We keep getting asked by the people who build piece-picking cells for a six-axis robot arm that they can bolt into their own machines. It takes boxed goods out of totes and should come with a suction tool. Plan on 1,200 a year. It's a mid-priced product: cost matters, but it has to last through three shifts in a hall full of cardboard dust.

It must carry 7 kg at the flange, tool included, because some customers will fit their own grippers, and reach 905 mm from the waist axis to the wrist centre. With all that load at full stretch I want half a turn of the waist in under a second, and at least 300° of waist travel. Keep it under 60 kg. Their pedestals have four M10 threads on a 160 mm square, and grippers fit ISO 9409-1-31.5-4-M5. It runs from our existing separate controller: 200 V servo supply, 2 kW in all. If power goes, the arm holds its pose and still knows where it is afterwards. If the waist ever runs away, something mechanical has to stop it. Our suction tool gets vacuum from the cell, 0.6 bar below ambient. It picks boxes up to 1.2 kg with tops as small as 60 mm square, from totes 180 mm deep, and sets them down turned any way round. Customers' grippers also need four signal lines near the wrist. I don't want anything loose outside the arm that a tote can catch.

We have machining, grinding, sheet metal, welding, painting and assembly in house, and regular suppliers for castings, forgings, mouldings, extrusions, heat treatment, plating, cable sets and drive parts.

---

**What the shoulder has to hold**

The worst static case is the arm stretched level. The flange is then 445 + 430 + 80 = 955 mm from the shoulder axis J2, so the load alone asks 7 × 9.81 × 0.955 = 66 N m. I estimate that the arm's own weight adds 100, so J2 holds about 165 N m. At the elbow, J3, the load gives 7 × 9.81 × 0.51 = 35 N m and the forearm about 30 more.

The reach splits into a 30 mm offset at the waist, a 445 mm upper arm and a 430 mm forearm, which makes 905. The J4 line lies 20 mm off the elbow axis.

I use strain wave reducers with their own crossed roller output bearings and seals, bought complete. They are closed against dust, and those at J1 and J4 have hollow shafts that the harness passes through. A 750 W motor gives 2.4 N m. Through an 80:1 reducer at 70% efficiency that is 134 N m, which doesn't hold the arm. A 30:40 toothed belt in front raises it to 179 N m. The belt also solves the width: a motor on the reducer's axis would end 209 mm from the centreline, in a turret of 116 mm radius. With the belt it lies across inside the turret.

The other joints follow the same pattern, with these continuous torques:

- J1: 600 W and a 32:40 belt, 133 N m.
- J3: 400 W and a 24:30 belt, 91 N m against about 65 needed.
- J4 and J5: 100 W each, 18 N m.
- J6: 100 W, limited to 9 N m by its reducer.

The J1 motor stands in a box at the base's rear. Under the reducer it would block the bore that the harness needs.

For the half turn, I estimate the stretched, loaded arm at 13.6 kg m² about the waist, half of it the load. J1 peaks at 395 N m, so it accelerates at 29 rad/s² and reaches 288°/s in 0.17 s. Half a turn takes 0.63 + 0.17 = 0.80 s. Rotor inertia adds a few hundredths.

**Forked links, because cables need a side of their own**

A link hung on one side of its drive needs fewer castings. But it sits off the waist's centre plane, and its harness must share the reducer's bore. I hold upper arm and elbow between two prongs instead: drive on the left, an 80 × 100 × 10 bearing on the right. The bearing's trunnion has a 68 mm bore, and the harness enters along the joint axis there.

The price is a separate, doweled prong casting at shoulder and upper arm, since the hub can't get in otherwise. It also puts two bearings on one axis, which would fight over any misalignment. So the trunnion floats 0.5 mm each way in its prong, centres itself on the reducer's axis, and is then clamped.

The links are hollow, with closed rooms that no solid steel core could be drawn from, so I sand-cast them with cores in A356, not heat treated. Walls are 7 mm in shoulder and upper arm, 6 in the elbow, 4 in forearm tube and fork; draft is 1.5° and most machined faces get 2 to 4 mm of stock. The base is cast iron: it doesn't move, so its weight costs no motor torque.

At J2 twelve M5 screws of class 12.9 clamp the upper arm to the reducer: 12 × 10 kN × 0.15 × 36 mm = 650 N m by friction, against a peak of 395. A 3 mm steel ring under the heads spreads their load on the soft casting. A diamond pin only sets the angle. It is pressed into the link on the bench and slides into the reducer, so no press force passes through the reducer's bearing.

The belt rooms of J2, J3 and the wrist close with ABS covers, 2.5 mm thick, moulded in two-part tools without slides. Motor plates, the forearm's lid and the pressure rings are laser-cut.

**Three quarters of a turn each way at J4**

The forearm roll turns ±270°. Twisting the harness that far inside a 173 mm pipe would strain it badly. Instead it lies still in the pipe, which turns with the fork, and winds about three times loosely round an acetal drum in the elbow. Wound tight it makes 3.9 turns at 22.5 mm radius, 551 mm; I give it 580.

A J6 motor in the wrist would put 92 mm of motor, 32 of reducer and 10 of flange in line. With the flange's face 80 mm from the J5 axis, the motor would end 54 mm behind that axis, and the fork begins at 56. Its wires would also cross J5. Both wrist motors therefore sit in the fork. J6 is driven by a belt, a cross shaft and a pair of mitre gears in a sealed grease chamber, and no wire crosses J5. The cost is shimming the gears, and a controller that corrects J6 whenever J5 moves.

**A finger that bends**

For the waist stop I press an S355 finger into the turret; it meets a hardened 14 mm pin in the base. Finger, buffer and pin take up about 9° on each side, which leaves ±170° of travel. At the pin's 127 mm radius the drive can push with 3.1 kN. The 17 mm section yields at 482 mm³ × 345 MPa (S355 over 16 mm thick) / 37 mm = 4.5 kN, so a slow push doesn't bend it.

A runaway at J1's usual top speed of 288°/s carries ½ × 13.6 × 5.03² = 172 J. The plastic moment is 17³/6 × 345 MPa = 282 N m, so with the drive cut the finger bends 172/282 = 0.61 rad, or 35°, of the roughly 40° its mouth allows; the energy in the drive's own rotating parts adds a few degrees. If the drive keeps pushing at its peak, it takes 395 × 37/127 = 115 N m off the finger's resistance, and the same sum gives 59°: the finger would then strike the mouth's wall. So it would if the motor ran up to its limit of 6,000 rpm, which is 360°/s at the waist: ½ × 13.6 × 6.28² = 268 J bend it by 268/282 = 0.95 rad, or 54°, even with the drive cut. A hardened finger would pass that shock to the castings. This one is pulled out and replaced. J2 and J3 meet rubber buffers; J4 to J6 have only the controller's limits.

**The tool**

One large cup could lift the box, but one leak would drop it. Four 20 mm cups of 11 N give 44 N, 3.7 times the weight of 1.2 kg. They cover 46 × 53 mm. A 0.8 mm restrictor in each stem should leave three quarters of the vacuum if one cup misses: 25 N, still twice the weight.

The cups hang 223 mm below the flange, on a rod that stands on the flange's axis. With the rod offset by 118 mm its top would be free for the air fitting, but that fitting could strike the fork, and J6 would turn freely only with J5 within 75° of straight. So the air enters by the side of the rod's holder, 30 mm below the flange and above a tote's rim. With J5 at 120° the fork's own air elbow comes to 97 mm along the tool's axis and 33 mm beside it. The rod's fitting begins at 105 mm and reaches 26 mm out, so it passes by √(8² + 7²) = 11 mm, whichever way J6 stands.

**Assembly and service**

It goes together from the base up: J1 drive, turret, connector panel, J2 drive, upper arm, then bearing, prong and trunnion. The elbow repeats this. The arm's harness is tied in while the upper arm is open. Then come tube, J4 drive with its coil, fork, wrist, covers and tool. Most belts are tensioned behind one cover or lid. The J1 belt is reached from below, with the robot off its pedestal, and a new J4 belt means drawing the wrist's plugs back through the pipe.

**Check against the brief**

- 7 kg: holding is to be confirmed once the arm is weighed. J2 needs 165 of its 179 N m with the load's centre at the flange, and 177 with it 170 mm further out; 100 of that is my estimate, and the elbow's brake and the air joint will add to it. If the need passes 179, J2 must get a smaller motor pulley; its reducer allows 217. The load's centre must stay within about 250 mm of the J4 and J5 axes and 130 mm of the J6 axis.
- 905 mm reach: met.
- Half a turn in under a second: met by calculation, 0.8 s.
- Three shifts: missed by the shoulder casting, which reaches 71 MPa against about 50 in fatigue; the rest is to be tested, once the life of the reducers' bearings has been calculated. J1's continuous rating allows that full-load swing only about once in 3 s, and J2 has little to spare. Full load, reach and speed can't be had together nonstop.
- Waist travel: met, 340°.
- Mass: met as drawn, 52 kg estimated with tool and a box. What the changes below add has to be checked against the 8 kg left.
- Pedestal and flange patterns: met, with four 12 mm holes on a 160 mm square, and four M5 threads on a 31.5 mm circle round a 20 mm recess.
- 200 V, 2 kW: voltage met. The motor ratings add up to 2,050 W, so they can't all run at rating together; average draw is to be tested.
- Holding pose: met while the belts are whole, missed if one breaks. The J2 brake holds 2.4 × 107 = 256 N m and J3's 130. The brakes sit ahead of the belts, so a broken belt lets its joint drop. The brakes of J2 and J3 must move to their reducers' input shafts, with 256/80 = 3.2 and 130/80 = 1.6 N m, under wider covers; room behind the belts for those of J4 to J6 has to be worked out. The present six take 6 × 0.3 = 1.8 A of the controller's 2 A, so the current of the new ones has to be checked.
- Position memory: met while the belts are whole, with absolute encoders on the motors and two lithium cells behind the panel. After a broken belt the joint must be mastered again with its pin, or J6 with its gauge. How long the cells last at up to 1 mA is still to be calculated.
- Waist stop: missed if the drive keeps pushing or has run past 288°/s. On paper the finger absorbs the swinging arm only up to that speed and with the drive cut, and then with hardly any angle to spare; otherwise the turret casting takes the rest. The finger must be made strong enough to stop a pushed arm at 360°/s within its mouth, and its seat, the pin and both castings strong enough to hold it, then tested.
- Box weight, 60 mm tops and 180 mm totes: met in slow moves, with 44 N against 12, cups within 46 × 53 mm and 223 mm of tool. Missed in J1's fastest swing: at full reach the box pushes sideways with at least 1.2 × 29 × 0.905 = 31 N, and more when the arm carries less than 7 kg, and at a friction of about 0.5 the cups hold 0.5 × (44 − 12) = 16. The controller must swing a held box more gently. Grip in fast moves, and with one cup missing, is then to be tested.
- Any orientation: met, as J6 turns ±360°. Under a level forearm a vertical tool takes J5 to 90°, and the tool clears the fork at every angle of J6 over J5's whole ±120°.
- Four signal lines: met, at a socket on the fork.
- Nothing loose outside: missed. A 570 mm air tube loops from fork to tool, and past half a turn of J6 it winds round the rod's 21 mm holder, too tightly for regular cycles. It must give way to a rotary air joint round the tool flange and a short tube in a guide past J5; their room has to be worked out. The signal cable of a customer's gripper would hang loose from the fork's socket too, and needs a guided way of its own.
- Dust: reducers are sealed; the covers are to be tested. They have no gaskets yet, and the open 1.5 mm gap at the waist, which leads to the J1 motor and belt, needs a seal.
- Cost: not costed. Prices at 1,200 a year must be in before release.

Two more weak spots. I estimate ±48 MPa in the shoulder casting with one drive at its peak, against about 50 in fatigue, and 71 with J1, J2 and the weight together, so the first castings need a load test. Before that, ribs or thicker walls must bring the 71 well below 50, out of the 8 kg still free. The harness has fixed bends of 9 to 11 mm radius where 18 is usual, so those leads must be rerouted in wider bends, and the J4 coil needs a cycle test before release.

I haven't drawn these changes into the model below yet. Finger, brakes, shoulder and air tube all hold up its release.

design.py (build123d, millimetres) builds the pieces and their assembly, and ends with product, the parts list, where each made piece names the folder of its shop programs. Part 1 of 5:

FILE: design.py
"""Six-axis picking robot arm, 7 kg, 905 mm reach, with its suction tool."""

import math
from collections import defaultdict, namedtuple
from contextlib import contextmanager
from functools import cache

from build123d import *


# ================================================================ sizes
# ---------------------------------------------------------------- axes and pose
SHOULDER_X, SHOULDER_Z = 30, 395
UPPER_ARM, ELBOW_OFFSET, FOREARM, HAND = 445, 20, 430, 80
POSE = {"J1": -50, "J2": 37.5, "J3": 75.5, "J4": 11, "J5": 65, "J6": 0}
RANGE = {"J1": (-170, 170), "J2": (-100, 135), "J3": (-136, 153), "J4": (-270, 270), "J5": (-120, 120), "J6": (-360, 360)}
# The tool stands on the flange's axis, and clears the fork at both ends of J5, whichever way J6 stands.

BASE = Rot(0, 0, -90 - POSE["J1"])  # the connector panel looks along its -y
TURRET = Location()
ARM = Pos(SHOULDER_X, 0, SHOULDER_Z) * Rot(0, POSE["J2"], 0)  # z runs from J2 to J3
ELBOW = ARM * Pos(0, 0, UPPER_ARM) * Rot(0, POSE["J3"] - 90, 0)  # x runs along the forearm
TUBE = ELBOW * Pos(0, 0, ELBOW_OFFSET)  # on the J4 axis
FORK = TUBE * Pos(FOREARM, 0, 0) * Rot(POSE["J4"], 0, 0)  # at the wrist centre
WRIST = FORK * Rot(0, POSE["J5"], 0)
FLANGE = WRIST * Pos(HAND, 0, 0) * Rot(0, -90, 0) * Rot(0, 0, -POSE["J6"])  # the tool hangs along its -z

# A side of a piece: levels are measured along its axis, places on it by u and v, and sign tells which way it looks.
Side = namedtuple("Side", "axis u v sign")
X, Y, Z = Vector(1, 0, 0), Vector(0, 1, 0), Vector(0, 0, 1)
FRONT, REAR = Side(X, Y, Z, 1), Side(X, Y, Z, -1)
LEFT, RIGHT = Side(Y, X, Z, 1), Side(Y, X, Z, -1)  # at J2 and J3 the drives lie on the left, the cables on the right
TOP, BOTTOM = Side(Z, X, Y, 1), Side(Z, X, Y, -1)
CENTRE = [(0, 0)]
UP = (Align.CENTER, Align.CENTER, Align.MIN)
DOWN = (Align.CENTER, Align.CENTER, Align.MAX)

# Machined features. Flats and seats are cut from their floor outward, holes from their mouth inward; a back face is cut behind a web, through its bore.
Flat = namedtuple("Flat", "name side level outline r height")
Seat = namedtuple("Seat", "name side level at d height fit", defaults=(False,))
BackFace = namedtuple("BackFace", "name side level at d depth")
Drilled = namedtuple("Drilled", "name side level at d depth")
Reamed = namedtuple("Reamed", "name side level at d depth")
Tapped = namedtuple("Tapped", "name side level at d depth")
Keyway = namedtuple("Keyway", "name side level at d length depth")
PITCH = {3: 0.5, 4: 0.7, 5: 0.8, 6: 1, 8: 1.25, 10: 1.5, 12: 1}
CLEAR = {3: 3.4, 4: 4.5, 5: 5.5, 6: 6.6, 10: 12}
LEAD_IN, PRESS, SLIP = 0.5, 0.09, 0.03
WASHER = {3: (3.2, 7, 0.5), 5: (5.3, 10, 1)}  # ISO 7089
KEY, KEY_LENGTH, KEY_DEPTH = 2, 8, 1.2  # DIN 6885 A, for the 8 mm shafts of the wrist
# Each axis is mastered with a pin through a reamed hole in both of its links, at 0 degrees (J3 at 90); J6 with a gauge from the flange's dowel to the nose
MASTER_PIN, MASTER_BOSS, PLUG_HEAD, PLUG_LENGTH = 5, 14, 0.8, 3.5


def ring(pcd, count, start=0, centre=(0, 0)):
    turns = [math.radians(start + 360 * k / count) for k in range(count)]
    return [(centre[0] + pcd / 2 * math.cos(t), centre[1] + pcd / 2 * math.sin(t)) for t in turns]


def oblong(u0, u1, v0, v1):
    return [(u0, v0), (u1, v0), (u1, v1), (u0, v1)]


def corners(u, v):
    return oblong(-u, u, -v, v)


def shifted(points, by):
    return [(u + by[0], v + by[1]) for u, v in points]


# ---------------------------------------------------------------- drives
# Reducers: z = 0 is the flange's input side; depth and tail reach back to the body's and the input shaft's ends.
# Torque is the largest average. Sizes 32, 25 and 14 are of the high-torque series, 1.3 times the standard one; 17 and 14 are wrist units made to order.
# A neck, with its diameter and length, carries the input shaft's bearings up to a gear.
Reducer = namedtuple("Reducer", "size ratio torque od flange pcd count screw body depth out_z out_d out_pcd out_count out_screw bore shaft in_d in_pcd in_screw tail grams neck", defaults=((0, 0),))
REDUCER_32 = Reducer(32, 80, 217, 147, 12, 132, 12, 5, 115, 3, 54.5, 97, 72, 12, 5, 36, 44, 54, 45, 4, 9, (3060, 1020, 280))
REDUCER_25 = Reducer(25, 80, 113, 115, 9, 102, 12, 4, 90, 1, 46.5, 76, 57, 12, 4, 29, 35, 42, 35.5, 3, 5, (1490, 480, 130))
REDUCER_20 = Reducer(20, 50, 34, 95, 8, 84, 12, 3, 74, 25.5, 19, 62, 46, 8, 4, 21, 26, 26, 0, 0, 48, (1055, 260, 92))
REDUCER_17 = Reducer(17, 80, 27, 80, 4, 72, 8, 3, 62, 0, 22, 54, 40, 8, 3, 0, 8, 8, 0, 0, 11, (340, 195, 12))
REDUCER_14 = Reducer(14, 50, 9, 64, 5, 56, 8, 3, 48, 10, 22, 40, 32, 8, 3, 0, 12, 8, 0, 0, 38, (410, 80, 45), (30, 15))
SHAFT_STEP = 0.5
# The output screws are of class 12.9, tightened to 9 N m (M5), 4.5 N m (M4) and 1.5 N m (M3). At J1 to J4 a steel ring spreads their load on a machined face,
# and friction alone holds 650 N m (size 32), 320 N m (size 25) and 170 N m (size 20). A diamond pin clocks each link on its output:
# it is pressed into the link and slides into the output, so that no press force goes through a reducer's bearing.
PRESSURE_RING_T, PRESSURE_RING_WIDTH = 3, 11
OUTPUT_RECESS = 2  # depth of the inner pilot in each output's face
# Motors: torque is the rated one, and a third of the peak. Their shafts are ordered cut to length.
Motor = namedtuple("Motor", "watts torque square length flange pilot pcd screw shaft shaft_length key grams")
MOTOR_750 = Motor(750, 2.4, 80, 124, 7, 70, 90, 5, 19, 36, 6, (2500, 600))
MOTOR_600 = Motor(600, 1.9, 60, 124, 7, 50, 70, 4, 14, 25, 5, (1750, 400))
MOTOR_400 = Motor(400, 1.3, 60, 112, 7, 50, 70, 4, 14, 25, 5, (1350, 330))
MOTOR_100 = Motor(100, 0.32, 38, 92, 5, 30, 45, 3, 8, 15, 3, (520, 110))
# The socket block on a motor's side: height, its two edges, and its far end behind the flange. The other motors have their sockets in the tail.
SOCKET_BLOCK = {MOTOR_600: (12, -22, 22, 124), MOTOR_100: (7, -9, 19, 70)}
SOCKET_DEPTH = 10

BELT_PITCH, BELT_LAND, BELT_BACK, BELT_TOOTH = 5, 0.42, 0.58, [(0.9, 1.2), (1.32, 0)]
BELT_MODULE, GROOVE_PLAY = BELT_PITCH / math.pi, 0.7
Belt = namedtuple("Belt", "teeth width wheel pinion")
BELT_J1, BELT_J2, BELT_J3 = Belt(80, 16, 40, 32), Belt(100, 16, 40, 30), Belt(105, 10, 30, 24)
BELT_J4, BELT_WRIST = Belt(33, 12, 24, 15), Belt(61, 6, 18, 18)  # at peak torque no tooth in mesh bears more than 12 N for each cm of width
PINION_SCREW = {BELT_J1: (4, 12), BELT_J2: (4, 8), BELT_J3: (4, 6), BELT_J4: (3, 5), BELT_WRIST: (3, 5)}
EFFICIENCY = 0.7  # of a sealed strain wave unit at its rated torque
PULLEY_RIM, PULLEY_COLLAR, PULLEY_HUB, SHAFT_FLAT = 1, 3, 7, 0.5
PULLEY_40_BORE, PULLEY_40_SEAT, PULLEY_30_BORE, PULLEY_30_SEAT, PULLEY_24_HUB_D = 35, 11, 24, 5, 34


def output_screws(unit):
    return ring(unit.out_pcd, unit.out_count, 180 / unit.out_count)


def output_pin(unit, turn=0):
    return ring(unit.out_pcd, 1, turn)


def inner_pilot(unit):
    return unit.shaft + 5


def output_holes(unit, side, level, depth):
    return [Drilled("output screw holes", side, level, output_screws(unit), CLEAR[unit.out_screw], depth),
            Reamed("output pin hole", side, level, output_pin(unit), unit.out_screw, depth)]


def span(belt):
    """The distance between a belt's two axes."""
    free = BELT_PITCH * (belt.teeth - (belt.wheel + belt.pinion) / 2)
    return (free + math.sqrt(free ** 2 - 2 * (BELT_MODULE * (belt.wheel - belt.pinion)) ** 2)) / 4


def leg(belt, across):
    return math.sqrt(span(belt) ** 2 - across ** 2)


J2_AT, J3_AT = (SHOULDER_X, SHOULDER_Z), (0, UPPER_ARM)
J1_MOTOR_X, J3_MOTOR_X, WRIST_MOTOR_Z = -27, -3, 28
J1_MOTOR_AT = (J1_MOTOR_X, -leg(BELT_J1, J1_MOTOR_X))
J2_MOTOR_AT = (0, SHOULDER_Z - leg(BELT_J2, SHOULDER_X))
J3_MOTOR_AT = (J3_MOTOR_X, UPPER_ARM - leg(BELT_J3, J3_MOTOR_X))
J4_MOTOR_AT = (0, span(BELT_J4))
J5_MOTOR_AT = (-leg(BELT_WRIST, WRIST_MOTOR_Z), WRIST_MOTOR_Z)
J4_POSTS, J4_POST = [(31, 0), (0, -31), (-31, 0)], 25

# Motor plates, about the motor's axis: their slots run along the belt.
MotorPlate = namedtuple("MotorPlate", "motor side thickness outline slots slot_angle")
PLATE_J1 = MotorPlate(MOTOR_600, BOTTOM, 5, [(-32, -47.5), (27, -47.5), (34, 2), (60, 10), (60, 29), (40, 29), (36, 31), (-32, 31)], [(-20, -40), (0, -40), (18, -40), (51, 20)], 90)
PLATE_J2 = MotorPlate(MOTOR_750, LEFT, 5, [(-41, -40), (41, -40), (41, -7), (57, 0), (57, 47), (-57, 47), (-57, 0), (-41, -7)], oblong(-49, 49, 8, 38), 90)
PLATE_J3 = MotorPlate(MOTOR_400, LEFT, 5, oblong(-48, 31, -31, 51), [(-40, -20), (-40, 20), (-15, 41), (18, 41)], 90)
PLATE_J4 = MotorPlate(MOTOR_100, FRONT, 3, [(-9, -71), (9, -71), (38, -42), (38, -24), (20, -4), (20, 19), (-20, 19), (-20, -4), (-38, -24), (-38, -42)], shifted(J4_POSTS, (0, -span(BELT_J4))), 90)
PLATE_WRIST = MotorPlate(MOTOR_100, LEFT, 3, [(-19.5, -34), (4, -34), (16, -19.5), (41, -19.5), (41, 19.5), (-19.5, 19.5)], [(34, -13), (34, 13), (-8, -28)], 0)
SLOT_TRAVEL, PLATE_R, J4_PLATE_HOLE = 3, 4, 23

# ---------------------------------------------------------------- skin
DRAFT, STOCK, SEAM = 1.5, 2, 0.3
WAIST_R, WAIST_Z, DRUM_FOOT_R, SKIRT_Z, SKIRT_TOP = 116, 197, 99, 198.5, 228
# Rows: rear edge (x, z), front edge (x, z), half width, fullness of the section (0 an ellipse, 1 nearly square).
SHOULDER_ROWS = [(-116, 104, 116, 104, 116, 0), (-116, 190, 116, 190, 116, 0), (-116, 222, 116, 222, 116, 0), (-116, 252, 115, 235, 116, 0), (-103, 287, 96, 259, 115, 0.25),
                 (-94, 322, 84, 283, 114, 0.48), (-83, 365, 83, 303, 113, 0.6), (-63, 410, 87, 323, 112, 0.68), (-35, 449, 95, 341, 111, 0.7)]
ARM_ROWS = [(-84, 0, 84, 0, 54, 1), (-88, 40, 74, 40, 54, 1), (-92, 80, 57, 80, 54, 0.95), (-94, 110, 49, 110, 54, 0.95), (-95, 140, 47, 140, 55, 0.95), (-95, 170, 47, 170, 67, 0.95),
            (-94, 200, 48, 200, 85, 0.92), (-92, 230, 50, 230, 95, 0.88), (-85, 295, 58, 295, 99, 0.84), (-78, 370, 70, 370, 99, 0.8), (-76, 445, 76, 445, 99, 0.8)]
FORK_ROWS = [(-156, 55, -156, -55, 61, 0.92), (-78, 55, -78, -55, 61, 0.92), (0, 54, 0, -54, 61, 0.92)]
# Eight-sided rows: x, bottom, top, half width of the top flat, height of the bevels.
ELBOW_ROWS = [(0, -75, 75, 44, 6), (29, -70, 76, 41, 8), (58, -58, 78, 35, 11), (87, -46, 80, 30, 14), (116, -40, 80, 28, 15)]
TUBE_ROWS = [(110, -60, 60, 28, 15), (300, -57.5, 57.5, 28, 16)]
TUBE_START, TUBE_END, LINK_HALF, OCTAGON_R = 113, 297, 54, 7

# ---------------------------------------------------------------- covers
# A cover is the skin beyond its level and inside its outline; each screw has a place and a length.
Cover = namedtuple("Cover", "side level outline screw screws closed", defaults=(False,))
COVER_WALL, COVER_DRAFT, COVER_HEIGHT, COVER_GRIP = 2.5, 3, 45, {3: 6, 4: 8}
COVER_WELL, COVER_BOSS = {3: 6.2, 4: 7.8}, {3: 9, 4: 11}
GATE_MARK, GATE_RELIEF = 0.5, corners(6, 6)
CROWN_ANGLE = 75
CROWN_SCREW = ring(REDUCER_32.pcd, 1, CROWN_ANGLE, J2_AT)[0]
HATCH_ANGLE = 205
HATCH = Side(X.rotate(Axis.Y, -HATCH_ANGLE), Y, Z.rotate(Axis.Y, -HATCH_ANGLE), 1)
SHOULDER_ZONE = oblong(-140, 140, SKIRT_TOP, 505)
SHOULDER_COVER_R = Cover(RIGHT, -86, SHOULDER_ZONE, 4, {(-56, 237): 16, (36, 237): 25, (-61, 373): 12, (66, 318): 12, CROWN_SCREW: 12})
SHOULDER_COVER_L = Cover(LEFT, 76, SHOULDER_ZONE, 4, {(-70, 237): 16, (70, 237): 16, (-63, 373): 20, (68, 312): 20, CROWN_SCREW: 20})
ARM_COVER_R = Cover(RIGHT, -72, [(-120, 314), (100, 190), (100, 550), (-120, 550)], 4, {(-68, 303): 16, (35, 239): 12, (-61, 452): 12, (61, 452): 12})
ARM_COVER_L = Cover(LEFT, 73, oblong(-120, 100, 205, 550), 4, {(-70, 225): 16, (-68, 340): 12, (47, 322): 12, (-55, 408): 16, (0, 509): 12, (55, 408): 16})
FORK_BACK = -131
FORK_COVER = Cover(LEFT, 44, oblong(FORK_BACK - SEAM, 80, -80, 80), 3, {(-125.5, 48.5): 12, (-125.5, -48.5): 12, (38, 28): 12, (38, -28): 12}, True)  # beside the motors
ELBOW_COVER = Cover(HATCH, 57, corners(42, 70), 4, {(-22, -34): 12, (22, 34): 12})


def gate_relief(side, level, at):
    return Flat("relief for the cover's gate mark", side, level - side.sign * GATE_MARK, shifted(GATE_RELIEF, at), 3.5, GATE_MARK)


def cover_cuts(cover, taps=None):
    return [Flat("cover face", cover.side, cover.level, cover.outline, 11, COVER_HEIGHT),
            Tapped("cover screws", cover.side, cover.level, taps or list(cover.screws), cover.screw, COVER_GRIP[cover.screw] + 1.5)]


# ---------------------------------------------------------------- base
BASE_WALL = 6
FOOT, FOOT_T, FOOT_R, FOOT_BOLTS, FOOT_SEAT, FOOT_SEAT_FROM = 200, 20, 18, corners(80, 80), 17, 71.5  # for four M10 bolts; under the drum's flare they take a torque wrench with a hexagon key head
FOOT_COVE = 10
FOOT_PINS, FOOT_PIN = [(-90, 58), (90, 58)], 6  # two H7 holes put the robot back in its place on the pedestal
BOX_HALF, BOX_BACK, BOX_TOP, BOX_SLOPE, BOX_BLEND = 68, -168, 184, 12, 30
PANEL_WINDOW, PANEL_SCREWS = oblong(-55.5, 55.5, 25.5, 169), [(x, z) for x in (-61, 61) for z in (28, 100, 172)]
STOP_AT, STOP_PAD, STOP_PIN, STOP_PIN_THREAD, STOP_SEAT = [(0, -127)], oblong(-15, 15, -14, 17), (14, 30), (8, 12), 16
STOP_BLOCK = oblong(-32, 32, -25, 17)  # the roof is solid round the stop pin
DECK_Z, DECK_T, DECK_BACK, SOLE_T, SOLE_HOLE = 68, 12, -74, 14, 160
J1_SEAT = DECK_Z - REDUCER_32.flange
J1_OUT = J1_SEAT + REDUCER_32.out_z
J1_PLATE_Z = 54
J1_PLATE_SCREWS = shifted(PLATE_J1.slots, J1_MOTOR_AT)
SOLE_RECESS, SOLE_D, SOLE_TAB = 4, 190, oblong(-65, 65, -163, 0)
SOLE_SCREWS = ring(175, 6)[:4] + [(54, -151), (18, -153)]
TIE_BAR, TIE_SPUR, TIE_HEAD, BASE_POST, BASE_TIE_Z = 9, (7, 17), (12, 4), (56, -60), 24
J1_MASTER_AT, J1_MASTER_FACE = [(0, 191.5)], -114.5
BASE_JIG = Drilled("tooling holes", TOP, DECK_Z + DECK_T, [(60, 60), (-60, 60), (-50, -67), (44, -68)], CLEAR[6], DECK_T + STOCK + 1)
BASE_CUTS = [
    Flat("foot", BOTTOM, 0, corners(130, 200), 11, 6),
    Seat("bottom plate recess", BOTTOM, SOLE_RECESS, CENTRE, SOLE_D, SOLE_RECESS),
    Flat("bottom plate tab", BOTTOM, SOLE_RECESS, SOLE_TAB, 6.5, SOLE_RECESS),
    *[Flat("motor plate pad", BOTTOM, J1_PLATE_Z, outline, 6.5, STOCK + 1) for outline in (oblong(-61, 8, -155.8, -130), oblong(10, 38, -101, -71))],
    Seat("J1 flange seat", BOTTOM, DECK_Z, CENTRE, REDUCER_32.od + 2, STOCK + 1),
    Seat("J1 bore", BOTTOM, DECK_Z + DECK_T + 1, CENTRE, REDUCER_32.body, DECK_T + 1, True),
    Tapped("J1 screws", BOTTOM, DECK_Z, ring(REDUCER_32.pcd, REDUCER_32.count), 5, DECK_T + 2),
    Tapped("motor plate screws", BOTTOM, J1_PLATE_Z, J1_PLATE_SCREWS, 5, DECK_Z - J1_PLATE_Z + 2),
    Tapped("bottom plate screws", BOTTOM, SOLE_RECESS, SOLE_SCREWS, 3, 6),
    Drilled("foot holes", BOTTOM, 0, FOOT_BOLTS, CLEAR[10], FOOT_T + 1),
    Reamed("foot dowel holes", BOTTOM, 0, FOOT_PINS, FOOT_PIN, 10),
    Flat("waist face", TOP, WAIST_Z, corners(140, 165), 11, 6),
    Reamed("stop pin seat", TOP, WAIST_Z, STOP_AT, STOP_PIN[0] - 0.01, STOP_SEAT),  # a light press, 0.03 at most, as grey iron bears little hoop stress
    Seat("mastering spot face", REAR, J1_MASTER_FACE, J1_MASTER_AT, 8, 2),
    Reamed("mastering hole", REAR, J1_MASTER_FACE, J1_MASTER_AT, MASTER_PIN, BASE_WALL),
    Flat("panel face", RIGHT, BOX_BACK, oblong(-95, 95, -25, 210), 11, 6),
    Tapped("panel screws", RIGHT, BOX_BACK, PANEL_SCREWS, 4, 8),
    *[Flat("foot bolt seat", FRONT if x > 0 else REAR, math.copysign(FOOT_SEAT_FROM, x), oblong(math.copysign(FOOT_SEAT_FROM - 5.5, y), 1.5 * y, FOOT_SEAT, FOOT_SEAT + 12), 5.5, 30) for x, y in FOOT_BOLTS],
]

# ---------------------------------------------------------------- shoulder and its support prong
PRONG_IN, PRONG_FLOOR, PRONG_SEAT, CROTCH_R = 56, 62, 64, 10
SHOULDER_WALL, SADDLE_WALL, SHOULDER_SPLIT = 7, 6, -48
SADDLE_Z, SADDLE_OPEN, SADDLE_SCREWS = 278, 50, corners(55.5, 34)
SHOULDER_GAP = [(-135, 257), (-62, SADDLE_Z), (71, SADDLE_Z), (135, 207), (135, 500), (-135, 500)]
FINGER_Z, FINGER_ROOT, FINGER_LENGTH, FINGER_D, FINGER_TAPER, FINGER_BEVEL = 207.5, 86, 46, 17, 4, 3
FINGER_SHANK, FINGER_FLATS, FINGER_FLAT_LENGTH = (20, FINGER_ROOT - SADDLE_OPEN), 13, 17
FINGER_BOSS, FINGER_BOSS_TOP = [(SADDLE_OPEN, -20), (FINGER_ROOT, -23), (116, -44), (116, 44), (FINGER_ROOT, 23), (SADDLE_OPEN, 20)], 226
FINGER_MOUTH, FINGER_MOUTH_HIGH = [(FINGER_ROOT, -13), (126, -40), (126, 40), (FINGER_ROOT, 13)], 22
STOP_HOOD, STOP_HOOD_HALF = [(108, 210), (123, 210), (123, 220), (116, 227), (108, 227)], 10
FINGER_CUTS = [Flat("flat for a buffer", TOP, FINGER_LENGTH - FINGER_FLAT_LENGTH, oblong(s * FINGER_FLATS / 2, s * 30, -20, 20), 6.5, FINGER_FLAT_LENGTH) for s in (1, -1)]
# J1, J2 and J3 meet rubber buffers one to two degrees past their ranges. The waist's lie on the finger's flats; of the others, each has its slope's two ends and its distance from the first
WAIST_BUFFER, WAIST_BUFFER_AT, ARM_BUFFER, BUFFER_R = (12, 10, 6), (124, FINGER_Z), (14, 56, 5), 3
J2_BUFFERS = [(SHOULDER_GAP[1], SHOULDER_GAP[0], 26), (SHOULDER_GAP[2], SHOULDER_GAP[3], 16)]
HUB_R, BOWL_R, BOWL_Z, PILOT, J1_WEB, J1_PIPE_HEAD = 70, 106, 186, 2, 9, 46
J2_WINDOW, J2_WINDOW_R, J2_PLATE_FACE = oblong(-42, 42, 193, 313), 12, oblong(-60, 60, SKIRT_TOP + 0.5, 320)
PRONG_ROOT_WALL = 11  # under the saddle the drive prong stands on the hub, on both sides of the motor's window
# With the saddle and window plates off, the J2 motor lifts over the skirt and comes out under the reducer
J2_PLATE_Y, WINDOW_PLATE, WINDOW_PLATE_AT, WINDOW_PLATE_SCREWS = 67, (110, 34), (0, 300), [(-49, 0), (49, 0)]
SHOULDER_BOLTS, SHOULDER_DOWELS, BOLT_GRIP, BOLT_WELL = [(-92, 238), (-93, 257), (86, 237), (86, 250)], [(-84, 247), (74, 244)], 7, 11
SHOULDER_BLOCKS = [oblong(-125, -78, 224, 275), oblong(68, 125, 224, 275)]
BLOCK_RIB, BLOCK_RIB_Z, BLOCK_RIB_R = oblong(62, 125, -27, -12), (220, 277), 6  # it carries the support prong's front block on the finger's boss
DOWEL = 5
EYE_AT, EYE_PAD, EYE_FACE, EYE_PLATE_T = (-9, 234), (44, 22), -115, 4
EYE_HOLE, EYE_SCREWS = [(-12, 0)], [(5, 0), (15, 0)]  # the eye guides a sling that goes round the shoulder: it does not lift the robot alone
# A trunnion floats 0.5 each way in its prong: the bearing centres it on the reducer's axis, and then its screws clamp it
TRUNNION_HOLE, TRUNNION_FLOAT, TRUNNION_D, TRUNNION_PCD, TRUNNION_T, TRUNNION_BORE = 86, 0.5, 108, 97, 4, 68
HUB_MASTER_AT = ring(124, 1, 247.5)
BIG_BEARING, WRIST_BEARING, SHAFT_BEARING = (80, 100, 10), (40, 52, 7), (8, 16, 5)
BIG_SEAT, WRIST_JOURNAL, SHAFT_SEAT = BIG_BEARING[1] - 0.05, WRIST_BEARING[0] + 0.01, SHAFT_BEARING[1] - 0.01  # press fits; the wrist's journal is 40 k5
BRACKET_T, BRACKET_HOLES, BRACKET_PAD, BRACKET_TIE, BRACKET_EARTH = 4, [(0, 0), (12, 0)], oblong(-6, 18, -6, 6), -26, [(24, 0)]
SHOULDER_BRACKET, ARM_BRACKET = ((-18, 314), 90), ((16, 352), 0)  # place and turn


def on_bracket(points, bracket):
    return shifted([tuple(Vector(p).rotate(Axis.Z, bracket[1]))[:2] for p in points], bracket[0])


def drive_prong_cuts(unit, at, plate, motor_at, face, level):
    return [Seat("reducer flange seat", LEFT, PRONG_SEAT, [at], unit.od + 2, unit.flange),
            Seat("reducer bore", LEFT, PRONG_IN - 1, [at], unit.body, PRONG_SEAT - PRONG_IN + 1, True),
            Flat("motor plate face", LEFT, level, face, 5.5, PRONG_SEAT + unit.flange - level),
            Tapped("reducer screws", LEFT, PRONG_SEAT, ring(unit.pcd, unit.count, 0, at), unit.screw, 10),
            Tapped("motor plate screws", LEFT, level, shifted(plate.slots, motor_at), 5, level - PRONG_IN + 4)]


def trunnion_cuts(at):
    return [Seat("trunnion seat", RIGHT, -PRONG_SEAT, [at], TRUNNION_D + 2, 8),
            Seat("trunnion hole", RIGHT, 1 - PRONG_IN, [at], TRUNNION_HOLE, PRONG_SEAT - PRONG_IN + 1),
            Tapped("trunnion screws", RIGHT, -PRONG_SEAT, ring(TRUNNION_PCD, 6, 30, at), 5, 10),
            Reamed("mastering hole", LEFT, -PRONG_IN, shifted(HUB_MASTER_AT, at), MASTER_PIN, PRONG_SEAT + STOCK - PRONG_IN + 1)]


FINGER_SEAT = Reamed("stop finger seat", FRONT, FINGER_ROOT, [(0, FINGER_Z)], FINGER_SHANK[0], FINGER_SHANK[1] + 1)
SHOULDER_CUTS = [
    Flat("hub face", BOTTOM, J1_OUT - PILOT, corners(95, 95), 11, 6),
    Seat("J1 pilot", BOTTOM, J1_OUT, CENTRE, REDUCER_32.out_d, PILOT, True),
    Seat("pipe bore", BOTTOM, J1_OUT + J1_WEB + 3, CENTRE, J1_PIPE_HEAD, J1_WEB + 3, True),
    *output_holes(REDUCER_32, BOTTOM, J1_OUT, J1_WEB + 3),
    Seat("J1 screw face", TOP, J1_OUT + J1_WEB, CENTRE, REDUCER_32.out_pcd + PRESSURE_RING_WIDTH + 1, STOCK + 1),
    Tapped("saddle screws", TOP, SADDLE_Z, SADDLE_SCREWS, 3, 7.5),
    *cover_cuts(SHOULDER_COVER_L, list(SHOULDER_COVER_L.screws)[:-1]),
    gate_relief(LEFT, SHOULDER_COVER_L.level, (113, SHOULDER_Z)),
    *drive_prong_cuts(REDUCER_32, J2_AT, PLATE_J2, J2_MOTOR_AT, J2_PLATE_FACE, J2_PLATE_Y),
    Tapped("window plate screws", LEFT, J2_PLATE_Y, shifted(WINDOW_PLATE_SCREWS, WINDOW_PLATE_AT), 3, 6),
    Reamed("mastering hole", LEFT, BOWL_R + LEAD_IN, J1_MASTER_AT, MASTER_PIN, 6),
    *[Flat("prong face", RIGHT, SHOULDER_SPLIT, oblong(s * 35, s * 140, SKIRT_TOP, 310), 11, STOCK + 1) for s in (1, -1)],
    Flat("lifting pad", RIGHT, EYE_FACE, shifted(corners(40, 12), EYE_AT), 11, 4),
    Tapped("prong bolts", RIGHT, SHOULDER_SPLIT, SHOULDER_BOLTS, 6, 15),
    Reamed("prong dowels", RIGHT, SHOULDER_SPLIT, SHOULDER_DOWELS, DOWEL, 6),
    Tapped("lifting plate screws", RIGHT, EYE_FACE, shifted(EYE_SCREWS, EYE_AT), 5, 14),
    Tapped("eye bolt", RIGHT, EYE_FACE, shifted(EYE_HOLE, EYE_AT), 6, 14),
    FINGER_SEAT,
]
SHOULDER_PRONG_JIG = Drilled("tooling holes", LEFT, -PRONG_IN, [(-30, 355), (15, 325), (60, 333)], CLEAR[6], 7)
SHOULDER_PRONG_CUTS = [
    Flat("joint face", LEFT, SHOULDER_SPLIT, oblong(-140, 140, 200, 310), 11, STOCK + 1),
    Flat("lower edge", LEFT, SHOULDER_COVER_R.level - 0.5, oblong(-140, 140, 200, SKIRT_TOP + SEAM), 11, 45),
    Drilled("bolt holes", LEFT, SHOULDER_SPLIT, SHOULDER_BOLTS, CLEAR[6], BOLT_GRIP + 1),
    Reamed("dowel holes", LEFT, SHOULDER_SPLIT, SHOULDER_DOWELS, DOWEL + SLIP, 6),
    *cover_cuts(SHOULDER_COVER_R._replace(outline=oblong(-140, 140, 200, 505)), list(SHOULDER_COVER_R.screws) + on_bracket(BRACKET_HOLES, SHOULDER_BRACKET)),
    gate_relief(RIGHT, SHOULDER_COVER_R.level, (110.5, SHOULDER_Z)),
    *trunnion_cuts(J2_AT),
    Seat("rear bolt wells", RIGHT, SHOULDER_SPLIT - BOLT_GRIP, SHOULDER_BOLTS[:2], BOLT_WELL, 31),
    Flat("front bolt pocket", RIGHT, SHOULDER_SPLIT - BOLT_GRIP, oblong(80.5, 120, 231.5, 255.5), 5.5, 31),
]

# ---------------------------------------------------------------- upper arm and its support prong
ARM_WALL, CROTCH_WALL, ARM_SPLIT, ARM_SEAM = 7, 5, -40, 120
ARM_GAP = [(-120, 195), (4.5, 324), (8.5, 324), (80, 186), (120, 186), (120, 550), (-120, 550)]
J3_BUFFERS = [(ARM_GAP[1], ARM_GAP[0], 20), (ARM_GAP[2], ARM_GAP[3], 9)]  # under the elbow's bulkhead
ARM_LOW_BOLTS, ARM_HIGH_BOLTS, HIGH_BOLT_GRIP, ARM_DOWELS = [(-82, 131), (34, 131)], [(-78, 221), (35, 214)], 27, [(-84, 150), (37, 190)]
ARM_BOSS_D, ARM_BOSS_TOP = 18, ARM_SPLIT + 21
# The low bolts' bosses run on past the seam and taper into the shank's corners, which take the prong's load. Their outline is measured from the bolt, inward and along the arm
LOW_BOSS_FOOT = [(ARM_BOSS_D / 2, 0), (ARM_BOSS_D / 2, -16), (-15, -46), (-15, 0)]
J2_OUT, J2_WEB = PRONG_SEAT + REDUCER_32.flange - REDUCER_32.out_z, 9
J3_OUT, J3_WEB = PRONG_SEAT + REDUCER_25.flange - REDUCER_25.out_z, 8
J3_WINDOW, J3_PLATE_FACE = shifted(corners(32, 33), J3_MOTOR_AT), shifted(oblong(-50, 33, -34, 54), J3_MOTOR_AT)
BACK_X, BACK_AT, BACK_FIELD = -92, (0, 182), oblong(-34, 34, 150, 240)
CAP, HOIST_THREAD, HOIST_BOSS = (15, 11), 8, 22  # under the cap is the thread for a hoisting eye, over the centre of gravity with J2 at 48 and J3 at 153 degrees
ARM_PORTS, ARM_PORT_X = [(-40, 12), (40, 12)], -83
ARM_BAR, ARM_TIE_X = (-8, 112), -10


def hub_cuts(unit, out, web):
    """A hub takes a reducer's output on its left and the support bearing on its right."""
    return [Seat("reducer recess", LEFT, out + PILOT, CENTRE, unit.body + 4, LINK_HALF - out),
            Seat("output pilot", LEFT, out, CENTRE, unit.out_d, PILOT, True),
            *output_holes(unit, LEFT, out, web + 3),
            Seat("bearing relief", RIGHT, 0.5 - LINK_HALF, CENTRE, BIG_BEARING[1] + 6, 2),
            Seat("bearing seat", RIGHT, BIG_BEARING[2] + 0.5 - LINK_HALF, CENTRE, BIG_SEAT, BIG_BEARING[2], True),
            Seat("output screw face", RIGHT, out - web, CENTRE, unit.out_pcd + PRESSURE_RING_WIDTH + 1, STOCK + 1),
            Reamed("mastering hole", RIGHT, -LINK_HALF, HUB_MASTER_AT, MASTER_PIN, 7)]


ARM_JIG = Drilled("tooling holes", LEFT, PRONG_SEAT + STOCK, [(-62, 239), (4, 311), (-33, 388), (33, 388)], CLEAR[6], 11)
ARM_PRONG_JIG = Drilled("tooling holes", LEFT, -PRONG_IN, [(-45, 401), (0, 382), (45, 401)], CLEAR[6], 11)
ARM_CUTS = [
    *cover_cuts(ARM_COVER_L),
    gate_relief(LEFT, ARM_COVER_L.level, (75.5, UPPER_ARM)),
    *drive_prong_cuts(REDUCER_25, J3_AT, PLATE_J3, J3_MOTOR_AT, J3_PLATE_FACE, PRONG_SEAT),
    *hub_cuts(REDUCER_32, J2_OUT, J2_WEB),
    Flat("prong face", RIGHT, ARM_SPLIT, oblong(-125, 100, ARM_SEAM, 350), 11, 18),
    Tapped("prong bolts", RIGHT, ARM_SPLIT, ARM_LOW_BOLTS + ARM_HIGH_BOLTS, 6, 15),
    Reamed("prong dowels", RIGHT, ARM_SPLIT, ARM_DOWELS, DOWEL, 6),
    Flat("sunk field round the cap", REAR, BACK_X, BACK_FIELD, 6.5, 7),
    Tapped("hoisting thread", REAR, BACK_X, [BACK_AT], HOIST_THREAD, 15),
    Seat("fixture spot faces", REAR, ARM_PORT_X, ARM_PORTS, 7, 4),
    Tapped("fixture threads", REAR, ARM_PORT_X, ARM_PORTS, 4, 7),
]
ARM_PRONG_CUTS = [
    Flat("joint face", LEFT, ARM_SPLIT, oblong(-125, 100, 90, 350), 11, STOCK + 1),
    Flat("lower edge", LEFT, -LINK_HALF - 2, oblong(-125, 100, 90, ARM_SEAM + SEAM), 11, 20),
    Drilled("short bolt holes", LEFT, ARM_SPLIT, ARM_LOW_BOLTS, CLEAR[6], BOLT_GRIP + 1),
    Drilled("long bolt holes", LEFT, ARM_SPLIT, ARM_HIGH_BOLTS, CLEAR[6], HIGH_BOLT_GRIP + 1),
    Reamed("dowel holes", LEFT, ARM_SPLIT, ARM_DOWELS, DOWEL + SLIP, 6),
    *cover_cuts(ARM_COVER_R, list(ARM_COVER_R.screws) + on_bracket(BRACKET_HOLES, ARM_BRACKET)),
    gate_relief(RIGHT, ARM_COVER_R.level, (0, 520.5)),
    *trunnion_cuts(J3_AT),
    Seat("short bolt wells", RIGHT, ARM_SPLIT - BOLT_GRIP, ARM_LOW_BOLTS, BOLT_WELL, 10),
    Seat("long bolt wells", RIGHT, ARM_SPLIT - HIGH_BOLT_GRIP, ARM_HIGH_BOLTS, BOLT_WELL, 25),
]

# ---------------------------------------------------------------- elbow and forearm tube
ELBOW_WALL, ELBOW_BULKHEAD, TUBE_WALL, TUBE_FLOOR = 6, 13, 4, 7
TUBE_SCREWS, TUBE_DOWELS = [(y, z) for y in (-35, 35) for z in (-17, 0, 17)], [(-36, 32), (36, -32)]
TUBE_WINDOW = oblong(-28.5, 28.5, -34, 54.5)
DRUM_HOLE, J4_LEAD_SLOT = 58, oblong(10, 28.5, 0, 51)  # the cable drum's flange closes the hole in the elbow's bulkhead; the J4 motor's leads pass beside it
# A wall in the elbow keeps the J4 coil on its drum, and apart from the slack turn of J3. The harness comes round its notched corner, and is tied over a slot
COIL_WALL, COIL_WALL_X = [(-60, -80), (60, -80), (60, 42), (14, 42), (2, 49), (-20, 49), (-20, 30), (-60, 30)], (45, 50)
COIL_TIE, COIL_TIE_SLOT = (-9, 44), oblong(-6, 6, -11, -4)
J4_OUT, BULKHEAD_T, BULKHEAD_SCREWS, BULKHEAD_BOSS = 280, 8, corners(41, 35), 10
J4_SEAT = J4_OUT - REDUCER_20.out_z
BULKHEAD_X = J4_SEAT + REDUCER_20.flange
BULKHEAD = [(51, -40), (51, 40), (27, 54.5), (-27, 54.5), (-51, 40), (-51, -40), (-27, -54.5), (27, -54.5)]
TUBE_LID_AT, TUBE_LID, TUBE_LID_WINDOW, TUBE_LID_Y, TUBE_LID_FRAME = (184, 0), (58, 35), (54, 24), 50.5, 44  # over the J4 motor and its belt
TUBE_LID_SCREWS = [(x, z) for x in (-48, 0, 48) for z in (-30, 30)]
BULKHEAD_R, BULKHEAD_PLAY = 7, 0.1
J4_MASTER_AT = [(290, 0)]
ELBOW_CUTS = [
    Flat("tube face", FRONT, TUBE_START, oblong(-80, 80, -65, 105), 11, 5),
    Tapped("tube screws", FRONT, TUBE_START, shifted(TUBE_SCREWS, (0, ELBOW_OFFSET)), 5, ELBOW_BULKHEAD + 2),
    Reamed("tube dowels", FRONT, TUBE_START, shifted(TUBE_DOWELS, (0, ELBOW_OFFSET)), DOWEL, 6),
    *hub_cuts(REDUCER_25, J3_OUT, J3_WEB),
    *cover_cuts(ELBOW_COVER),
    gate_relief(HATCH, ELBOW_COVER.level, (0, 52.5)),
]
TUBE_CUTS = [
    Flat("elbow face", REAR, TUBE_START, corners(80, 85), 11, 5),
    Drilled("screw holes", REAR, TUBE_START, TUBE_SCREWS, CLEAR[5], TUBE_FLOOR + 2),
    Reamed("dowel holes", REAR, TUBE_START, TUBE_DOWELS, DOWEL + SLIP, TUBE_FLOOR + 2),
    Flat("end face", FRONT, TUBE_END, corners(80, 85), 11, 5),
    Flat("bulkhead pocket", FRONT, BULKHEAD_X, BULKHEAD, BULKHEAD_R, TUBE_END - BULKHEAD_X),
    Seat("screw spot faces", FRONT, TUBE_START + TUBE_FLOOR, TUBE_SCREWS, 11, 2),
    Tapped("bulkhead screws", FRONT, BULKHEAD_X, BULKHEAD_SCREWS, 4, 9.5),
    Flat("lid recess", LEFT, TUBE_LID_Y, shifted(corners(TUBE_LID[0] + SEAM, TUBE_LID[1] + SEAM), TUBE_LID_AT), 6.5, 5),
    Tapped("lid screws", LEFT, TUBE_LID_Y, shifted(TUBE_LID_SCREWS, TUBE_LID_AT), 3, 7.5),
    Reamed("mastering hole", LEFT, LINK_HALF, J4_MASTER_AT, MASTER_PIN, TUBE_WALL + 1),
]
BULKHEAD_CUTS = [
    Seat("reducer bore", BOTTOM, BULKHEAD_T + 0.5, CENTRE, REDUCER_20.body, BULKHEAD_T + 0.5, True),
    Tapped("reducer screws", BOTTOM, 0, ring(REDUCER_20.pcd, REDUCER_20.count), 3, BULKHEAD_T + 1),
    Drilled("screw holes", BOTTOM, 0, BULKHEAD_SCREWS, CLEAR[4], BULKHEAD_T + 1),
]

# ---------------------------------------------------------------- fork and wrist
FORK_WALL, FORK_IN, FORK_SEAT, FORK_HUB, FORK_CUP, J4_WEB, J4_PIPE_HEAD = 4, 36, 41, 74, 58, 8, 34
HALF_RING, HALF_RING_GAP = (32, 56), 7  # the J4 pressure ring is in two halves, which go in by the motor windows
FORK_OUT = J4_OUT - FOREARM
FORK_GAP = [(-83, -70), (80, -70), (80, 70), (-83, 70), (-56, 24), (-56, -24)]
FORK_WINDOWS, FORK_POCKET, FORK_BAR = [oblong(-125, -74.5, 7.5, 48), [(-125, -8), (-63, -8), (-63, -26), (-75, -48), (-125, -48)]], oblong(-126, -60, -48.5, 48.5), (-107, -7.5)
J4_SCREWS, DRIVER_HOLE, J5_MASTER_AT = output_screws(REDUCER_20), 8, [(42, 0)]
J5_CLOCK = 30
LOCK_WASHER = (3.1, 5.6, 1)  # DIN 7980, under the J5 reducer's screws, which are tightened to 1.3 N m and end flush with the prong's inner face
# The sleeve floats 0.3 each way in its prong, like a trunnion: the wrist bearing centres it on the reducer's axis, and then its screws clamp it
SLEEVE_HOLE, SLEEVE_FLOAT, SLEEVE_D, SLEEVE_PCD, SLEEVE_T, SLEEVE_CLOCK, SLEEVE_BOSS = 54, 0.3, 72, 63, 3, 60, 24
AIR_PORT, HAND_PORT, PORT_Z = [(-80, 0)], [(-108, 14)], 54
# The inner barb lies level over the way of the J5 motor's socket block, and looks out of that motor's window
BARB_AT, BARB_FACE, BARB_BOSS = (-79, 44), 8, oblong(-5, 5, -5, 12)
HAND_SOCKET_BACK = 6
FORK_SIDE_CUTS = [cut for side, up in ((LEFT, 1), (RIGHT, -1)) for cut in (
    *cover_cuts(FORK_COVER._replace(side=side, level=up * FORK_COVER.level, outline=oblong(-180, 80, -80, 80))),
    Flat("motor plate face", side, up * FORK_SEAT, FORK_POCKET, 7, 3),
    gate_relief(side, up * FORK_COVER.level, (FORK_BACK - 4.2, 0)),
    Tapped("motor plate screws", side, up * FORK_SEAT, [(x, up * z) for x, z in shifted(PLATE_WRIST.slots, J5_MOTOR_AT)], 3, 6.5))]
FORK_CUTS = [
    Flat("hub face", REAR, FORK_OUT - PILOT, corners(60, 60), 11, 6),
    Seat("J4 pilot", REAR, FORK_OUT, CENTRE, REDUCER_20.out_d, PILOT, True),
    Seat("pipe bore", REAR, FORK_OUT + J4_WEB + 3, CENTRE, J4_PIPE_HEAD, J4_WEB + 3, True),
    BackFace("J4 screw face", REAR, FORK_OUT + J4_WEB, CENTRE, HALF_RING[1] + 1, 6),
    *output_holes(REDUCER_20, REAR, FORK_OUT, J4_WEB + 1),
    *FORK_SIDE_CUTS,
    Seat("J5 flange seat", LEFT, FORK_SEAT, CENTRE, REDUCER_17.od + 1, 3),
    Seat("J5 bore", LEFT, FORK_IN - 1, CENTRE, REDUCER_17.body, FORK_SEAT - FORK_IN + 1, True),
    Tapped("J5 screws", LEFT, FORK_SEAT, ring(REDUCER_17.pcd, REDUCER_17.count, J5_CLOCK), 3, 6.5),
    Seat("barb face", LEFT, BARB_FACE, [BARB_AT], 10.5, FORK_COVER.level - BARB_FACE),
    Tapped("barb thread", LEFT, BARB_FACE, [BARB_AT], 5, 6),
    Seat("sleeve seat", RIGHT, -FORK_SEAT, CENTRE, SLEEVE_D + 1, 3),
    Seat("sleeve hole", RIGHT, 1 - FORK_IN, CENTRE, SLEEVE_HOLE, FORK_SEAT - FORK_IN + 1),
    Tapped("sleeve screws", RIGHT, -FORK_SEAT, ring(SLEEVE_PCD, 4, SLEEVE_CLOCK), 3, 6.5),
    Reamed("J4 mastering hole", LEFT, FORK_HUB / 2 + LEAD_IN, shifted(J4_MASTER_AT, (-FOREARM, 0)), MASTER_PIN, 5),
    Reamed("J5 mastering hole", RIGHT, -FORK_COVER.level, J5_MASTER_AT, MASTER_PIN, FORK_COVER.level - FORK_IN + 1),
    Drilled("driver holes", FRONT, FORK_GAP[-1][0], J4_SCREWS, DRIVER_HOLE, 7),
    Seat("air port face", TOP, PORT_Z, AIR_PORT, 11, 2),
    Seat("hand socket face", TOP, PORT_Z, HAND_PORT, 22, 2),
    Tapped("air port", TOP, PORT_Z, AIR_PORT, 5, 8),
    Tapped("hand socket", TOP, PORT_Z, HAND_PORT, 12, 6),
]
WRIST_R, WRIST_HALF, WRIST_EDGE, NOSE_D, NOSE_TIP_D, NOSE_GRIP = 54, 34.5, 4, 68, 58, 5
# The mitre gears run in a machined chamber, half full of semi-fluid grease, between two lip seals; two plugs in the housing's back fill and vent it
GEAR_CHAMBER, WRIST_SEAL, SHAFT_SEAL, GREASE_PORTS, GREASE_FACE, GREASE_PLUG = 47, (38, 48, 4), (10, 14, 3), [(-12, 0), (8, 0)], -52.5, 6
WRIST_POCKET, WRIST_POCKET_TURN = [(31, -40), (49, -40), (49, 29), (38, 29), (38, 17), (31, 17)], (52, 168)  # half section and sweep of the two pockets beside it
J5_OUT, J5_WEB = FORK_SEAT + REDUCER_17.flange - REDUCER_17.out_z, 6
# A spigot centres the housing in the J5 output's inner pilot. Its bore and the bearing's seat are bored in one clamping, so that the seat runs true
WRIST_SPIGOT, WRIST_SPIGOT_NOSE, WRIST_SPIGOT_HEAD = 14, inner_pilot(REDUCER_17) - 0.01, (17, 1.5)
# Tool flange to ISO 9409-1-31.5-4-M5
FLANGE_D, FLANGE_T, FLANGE_PCD, FLANGE_RECESS, FLANGE_RECESS_DEPTH, FLANGE_SPIGOT = 40, 10, 31.5, 20, 6, 17
FLANGE_THREADS, FLANGE_DOWEL = ring(FLANGE_PCD, 4, 45), ring(FLANGE_PCD, 1)
FLANGE_SCREWS, FLANGE_PIN_TURN, NOSE_SCREWS = output_screws(REDUCER_14), 180, ring(REDUCER_14.pcd, REDUCER_14.count, 22.5)
J6_SEAT = HAND - FLANGE_T - REDUCER_14.out_z
WRIST_PULLEY_Y, BEVEL_TEETH, BEVEL_MODULE, BEVEL_FACE, BEVEL_HUB, BEVEL_BACK, BEVEL_SCREW_Z = 51, 20, 1.25, 5, 18, 22, 18
WRIST_BELT_Y = 50  # the motors' flanged pulleys guide the belts, and are set 1.5 off their plates with a feeler, clear of the covers
# Each mitre gear is set along its own shaft by shims: the J6 gear against its shaft's shoulder, and the cross shaft's against its bearing,
# by a pack of 0.5 to 1.5 in steps of 0.1, which takes up the lengths of fork, sleeve, reducer and housing
BEVEL_KEY_Z, BEVEL_SHIM, CROSS_SHIM = 16.5, (8, 14, 0.5), (8, 10, 1)
CROSS_BEARING_Y = BEVEL_BACK + CROSS_SHIM[2]
SLEEVE_END = WRIST_PULLEY_Y - BELT_WRIST.width / 2 - 0.5 - 2 * PULLEY_RIM
WRIST_BEARING_Y, WRIST_SEAT_Y = 28, 27  # the bearing is pressed up to the sleeve's shoulder, and is free along its seat in the housing
WRIST_SEAL_Y = WRIST_SEAT_Y - WRIST_SEAL[2]

WRIST_CUTS = [
    Seat("reducer recess", LEFT, J5_OUT + PILOT, CENTRE, REDUCER_17.body + 2, WRIST_HALF - J5_OUT),
    Seat("output face", LEFT, J5_OUT, CENTRE, REDUCER_17.out_d + 1, PILOT),
    *output_holes(REDUCER_17, LEFT, J5_OUT, J5_WEB + 1),
    Seat("bearing seat", RIGHT, -WRIST_SEAT_Y, CENTRE, WRIST_BEARING[1], WRIST_HALF - WRIST_SEAT_Y, True),
    Seat("seal seat", RIGHT, -WRIST_SEAL_Y, CENTRE, WRIST_SEAL[1], WRIST_SEAL[2], True),
    Seat("spigot bore", RIGHT, J5_OUT + 0.5, CENTRE, WRIST_SPIGOT, J5_WEB + 0.5, True),
    Seat("gear chamber", RIGHT, J5_OUT - J5_WEB, CENTRE, GEAR_CHAMBER, J5_OUT - J5_WEB + WRIST_SEAL_Y),
    Reamed("mastering hole", RIGHT, -WRIST_HALF, J5_MASTER_AT, MASTER_PIN, 5),
    Seat("grease port faces", REAR, GREASE_FACE, GREASE_PORTS, 8, 2),
    Drilled("grease ways", REAR, GREASE_FACE, GREASE_PORTS, 4, -GREASE_FACE - GEAR_CHAMBER / 2 + 1),
    Tapped("grease ports", REAR, GREASE_FACE, GREASE_PORTS, GREASE_PLUG, 8),
    Flat("nose face", FRONT, J6_SEAT, corners(60, 60), 11, 8),
    Seat("J6 bore", FRONT, J6_SEAT - REDUCER_14.depth - 1, CENTRE, REDUCER_14.body, REDUCER_14.depth + 1, True),
    Seat("J6 neck bore", FRONT, 16, CENTRE, REDUCER_14.neck[0] + 1, J6_SEAT - REDUCER_14.depth - 17),
    Tapped("J6 screws", FRONT, J6_SEAT, NOSE_SCREWS, 3, 9),
]
NOSE_CUTS = [Seat("screw wells", TOP, REDUCER_14.flange + NOSE_GRIP, NOSE_SCREWS, 6.2, 12),
             Drilled("screw holes", TOP, REDUCER_14.flange + NOSE_GRIP, NOSE_SCREWS, CLEAR[3], NOSE_GRIP + 0.5),
             Reamed("mastering hole", FRONT, NOSE_D / 2 + LEAD_IN, [(0, 9)], MASTER_PIN, 5)]
FLANGE_CUTS = [Seat("screw wells", BOTTOM, 4, FLANGE_SCREWS, 6, 4), Drilled("screw holes", BOTTOM, 4, FLANGE_SCREWS, CLEAR[3], 6.5),
               Reamed("output pin hole", TOP, FLANGE_T, output_pin(REDUCER_14, FLANGE_PIN_TURN), REDUCER_14.out_screw, 4),
               Tapped("tool threads", BOTTOM, 0, FLANGE_THREADS, 5, FLANGE_T + 2), Reamed("dowel hole", BOTTOM, 0, FLANGE_DOWEL, DOWEL, FLANGE_T + 0.5)]
SLEEVE_CUTS = [Drilled("screw holes", TOP, FORK_SEAT + SLEEVE_T, ring(SLEEVE_PCD, 4), CLEAR[3] + 2 * SLEEVE_FLOAT, SLEEVE_T + 0.5)]
TRUNNION_CUTS = [Drilled("screw holes", TOP, TRUNNION_T, ring(TRUNNION_PCD, 6, 30), CLEAR[5] + 2 * TRUNNION_FLOAT, TRUNNION_T + 0.5)]
CROSS_SHAFT = (10, 56.5)  # its ends, from the wrist centre
CROSS_SHAFT_CUTS = [Keyway("keyways", FRONT, SHAFT_BEARING[0] / 2, [(0, BEVEL_KEY_Z), (0, WRIST_PULLEY_Y)], KEY, KEY_LENGTH, KEY_DEPTH)]


def pulley_cuts(unit, belt, seat):
    holes = ring(unit.in_pcd, 6)
    return [Seat("screw wells", TOP, seat, holes, COVER_WELL[unit.in_screw], belt.width + 1 - seat), Drilled("screw holes", TOP, seat, holes, CLEAR[unit.in_screw], seat + 0.5)]


PULLEY_40_CUTS, PULLEY_30_CUTS = pulley_cuts(REDUCER_32, BELT_J1, PULLEY_40_SEAT), pulley_cuts(REDUCER_25, BELT_J3, PULLEY_30_SEAT)
PULLEY_24_CUTS = [Tapped("set screw", side, PULLEY_24_HUB_D / 2, [(0, -PULLEY_HUB / 2)], 3, 6) for side in (FRONT, LEFT)]
J1_PIPE, J4_PIPE = (33, 29, 91), (18, 16, 173)  # outside, bore and length of the cable pipes
# The J4 pipe turns with the fork, and carries a drum in the elbow. The harness lies still in the pipe, leaves the drum by a window, is tied to it,
# and goes three times loosely round it, between the drum's flange and the elbow's wall. J4 winds and unwinds this coil by three quarters of a turn,
# from 23 to 38 in radius; fully wound, it has 30 to spare. Lengths are along the forearm, from J3
DRUM_D, DRUM_NECK, DRUM_ENDS, DRUM_CONE, J4_PIPE_X = 36, 24, (54, 127), (108, 113.5), 113
DRUM_FLANGE_D, DRUM_FLANGE_X, DRUM_CLOCK, DRUM_TIE, DRUM_SCREW_X = 54, (97, 102), -45, (0, 89), 121
DRUM_HOLLOW, DRUM_SOCKET = 53, J4_PIPE[0] - 0.05  # the drum is pressed on by hand, and turned until its set screw finds the pipe's hole
DRUM_BORES = [Seat("hollow", BOTTOM, DRUM_ENDS[0] + DRUM_HOLLOW, CENTRE, 31, DRUM_HOLLOW), Drilled("funnel", BOTTOM, DRUM_ENDS[0], CENTRE, 25, DRUM_HOLLOW + 1)]
DRUM_CUTS = [Flat("cable window", FRONT, 4, oblong(-10, 32, DRUM_TIE[1] - 4.5, DRUM_FLANGE_X[0]), 5.5, DRUM_D / 2 - 4),
             Tapped("set screw", FRONT, DRUM_NECK / 2, [(0, DRUM_SCREW_X)], 3, 4),
             Drilled("tie holes", LEFT, DRUM_D / 2, shifted([(0, -5.5), (0, 5.5)], DRUM_TIE), 3.5, 4)]
J4_PIPE_CUTS = [Drilled("seat of the set screw's tip", FRONT, J4_PIPE[0] / 2, [(0, DRUM_SCREW_X - J4_PIPE_X)], 3.1, 1.5)]

# ---------------------------------------------------------------- connector panel and battery board
PANEL, PANEL_T, SHEET_T = oblong(-67, 67, 21, 179), 3, 1.5
AIR_INLETS, AIR_HOLE, AIR_NUT, EARTH_NUT, EARTH_WASHER, EARTH_RING = [(11, 158), (-16, 158)], 14.2, (14, 17, 4), (4, 7, 3.2), (4.3, 8, 0.5), 0.8
SIGNAL_SOCKETS, SIGNAL_HOLE, SIGNAL_FLANGE, SIGNAL_SCREWS = [(12, 127), (40, 127), (-41, 37)], 16.2, 25, corners(9, 9)
MAIN_SOCKET, MAIN_HOLE, MAIN_FLANGE, MAIN_SCREWS = (25, 72), 40.2, 52, corners(21, 21)
KNOCK_OUTS, KNOCK_OUT_D, KNOCK_OUT_SQUARE, EARTH_AT = [(-41, 153), (40, 153)], 18, oblong(-43, -10, 98, 134), [(-49, 120)]
SCORE, SOCKET_FLANGE_T, SIGNAL_HIGH, SIGNAL_BACK, MAIN_HIGH, MAIN_THREAD, MAIN_BACK, AIR_HIGH, AIR_BACK, STANDOFF_THREAD = 0.3, 3, 8, 8, 14, 8, 10, 14, 12, 6
BOARD, BOARD_T, BOARD_HOLES, BOARD_AT, BOARD_POST = (43, 27), 1.6, corners(39, 23), (-112, 135), (4.2, 8)
CELL_HOLDERS, CELL_PEGS, CELL_PEG_D = [(26, 1), (26, -17)], [(-2.75, -6), (-49.25, 6)], 2.65
BOARD_BRACKET_X, BOARD_BRACKET_Z, BOARD_BRACKET_END, BOARD_BRACKET_TAB, BOARD_BRACKET_RELIEF = 49.5, (106, 164), -67, (26, 142), 9

# ---------------------------------------------------------------- suction tool
# Four cups of 11 N lift 1.5 kg with a margin of three; 7 kg is the arm's own rating. Their bellows give 4 mm, and stand here as the vacuum has drawn them up.
# A restrictor in each stem leaves the other cups three quarters of the vacuum when one does not seal
RESTRICTOR, RESTRICTOR_BORE, RESTRICTOR_Z = (5, 4), 0.8, 6
# The rod's holder is centred in the flange's recess. Air comes in by its side, above the rod's thread: the port has the level of its face, and its place
HOLDER_D, HOLDER_T, HOLDER_HUB, HOLDER_LENGTH, HOLDER_PORT_FACE, HOLDER_PORT = 44, 5, 21, 53, -8.5, (0, -30)
ROD_D, ROD_BORE, ROD_THREAD, ROD_END, MANIFOLD_Z = 15, 7, 12, 14, -161
MANIFOLD, MANIFOLD_TOP, MANIFOLD_BOTTOM, MANIFOLD_R = (21, 25), 15, 8, 1.5
AIR_WAY, AIR_WAY_DEPTH = 7, 3  # two grooves cross under the rod, each from stem to stem
GASKET_WIDTH, GASKET_PLAY, GASKET_EYE, GASKET_T, GASKET_RECESS = 2.5, 0.25, 14, 1, 0.8  # it runs round the grooves, and is squeezed by a fifth
MANIFOLD_SCREWS, MANIFOLD_WELL, STEMS, HEAD_TURN = [(0, -19), (15.5, 0), (0, 19), (-15.5, 0)], 4, corners(13, 16.5), -10
STEM_SPAN, STEM_ANGLE = math.dist(STEMS[0], STEMS[2]), math.degrees(math.atan2(STEMS[2][1], STEMS[2][0]))
STEM_HEXAGON, STEM_D, STEM_LENGTH, STEM_NOSE, STEM_THREAD, STEM_END = 14, 13.5, 31, 10, 6, MANIFOLD_BOTTOM
CUP_D, CUP_HEIGHT, CUP_STUD = 20, 8, 4.5
CARTON, CARTON_AT = (145, 95, 22), (-12, -21)
ROD_LENGTH = -MANIFOLD_Z - HOLDER_LENGTH
STEM_Z = MANIFOLD_Z - MANIFOLD_TOP - MANIFOLD_BOTTOM
CUP_Z = STEM_Z - STEM_LENGTH - CUP_HEIGHT
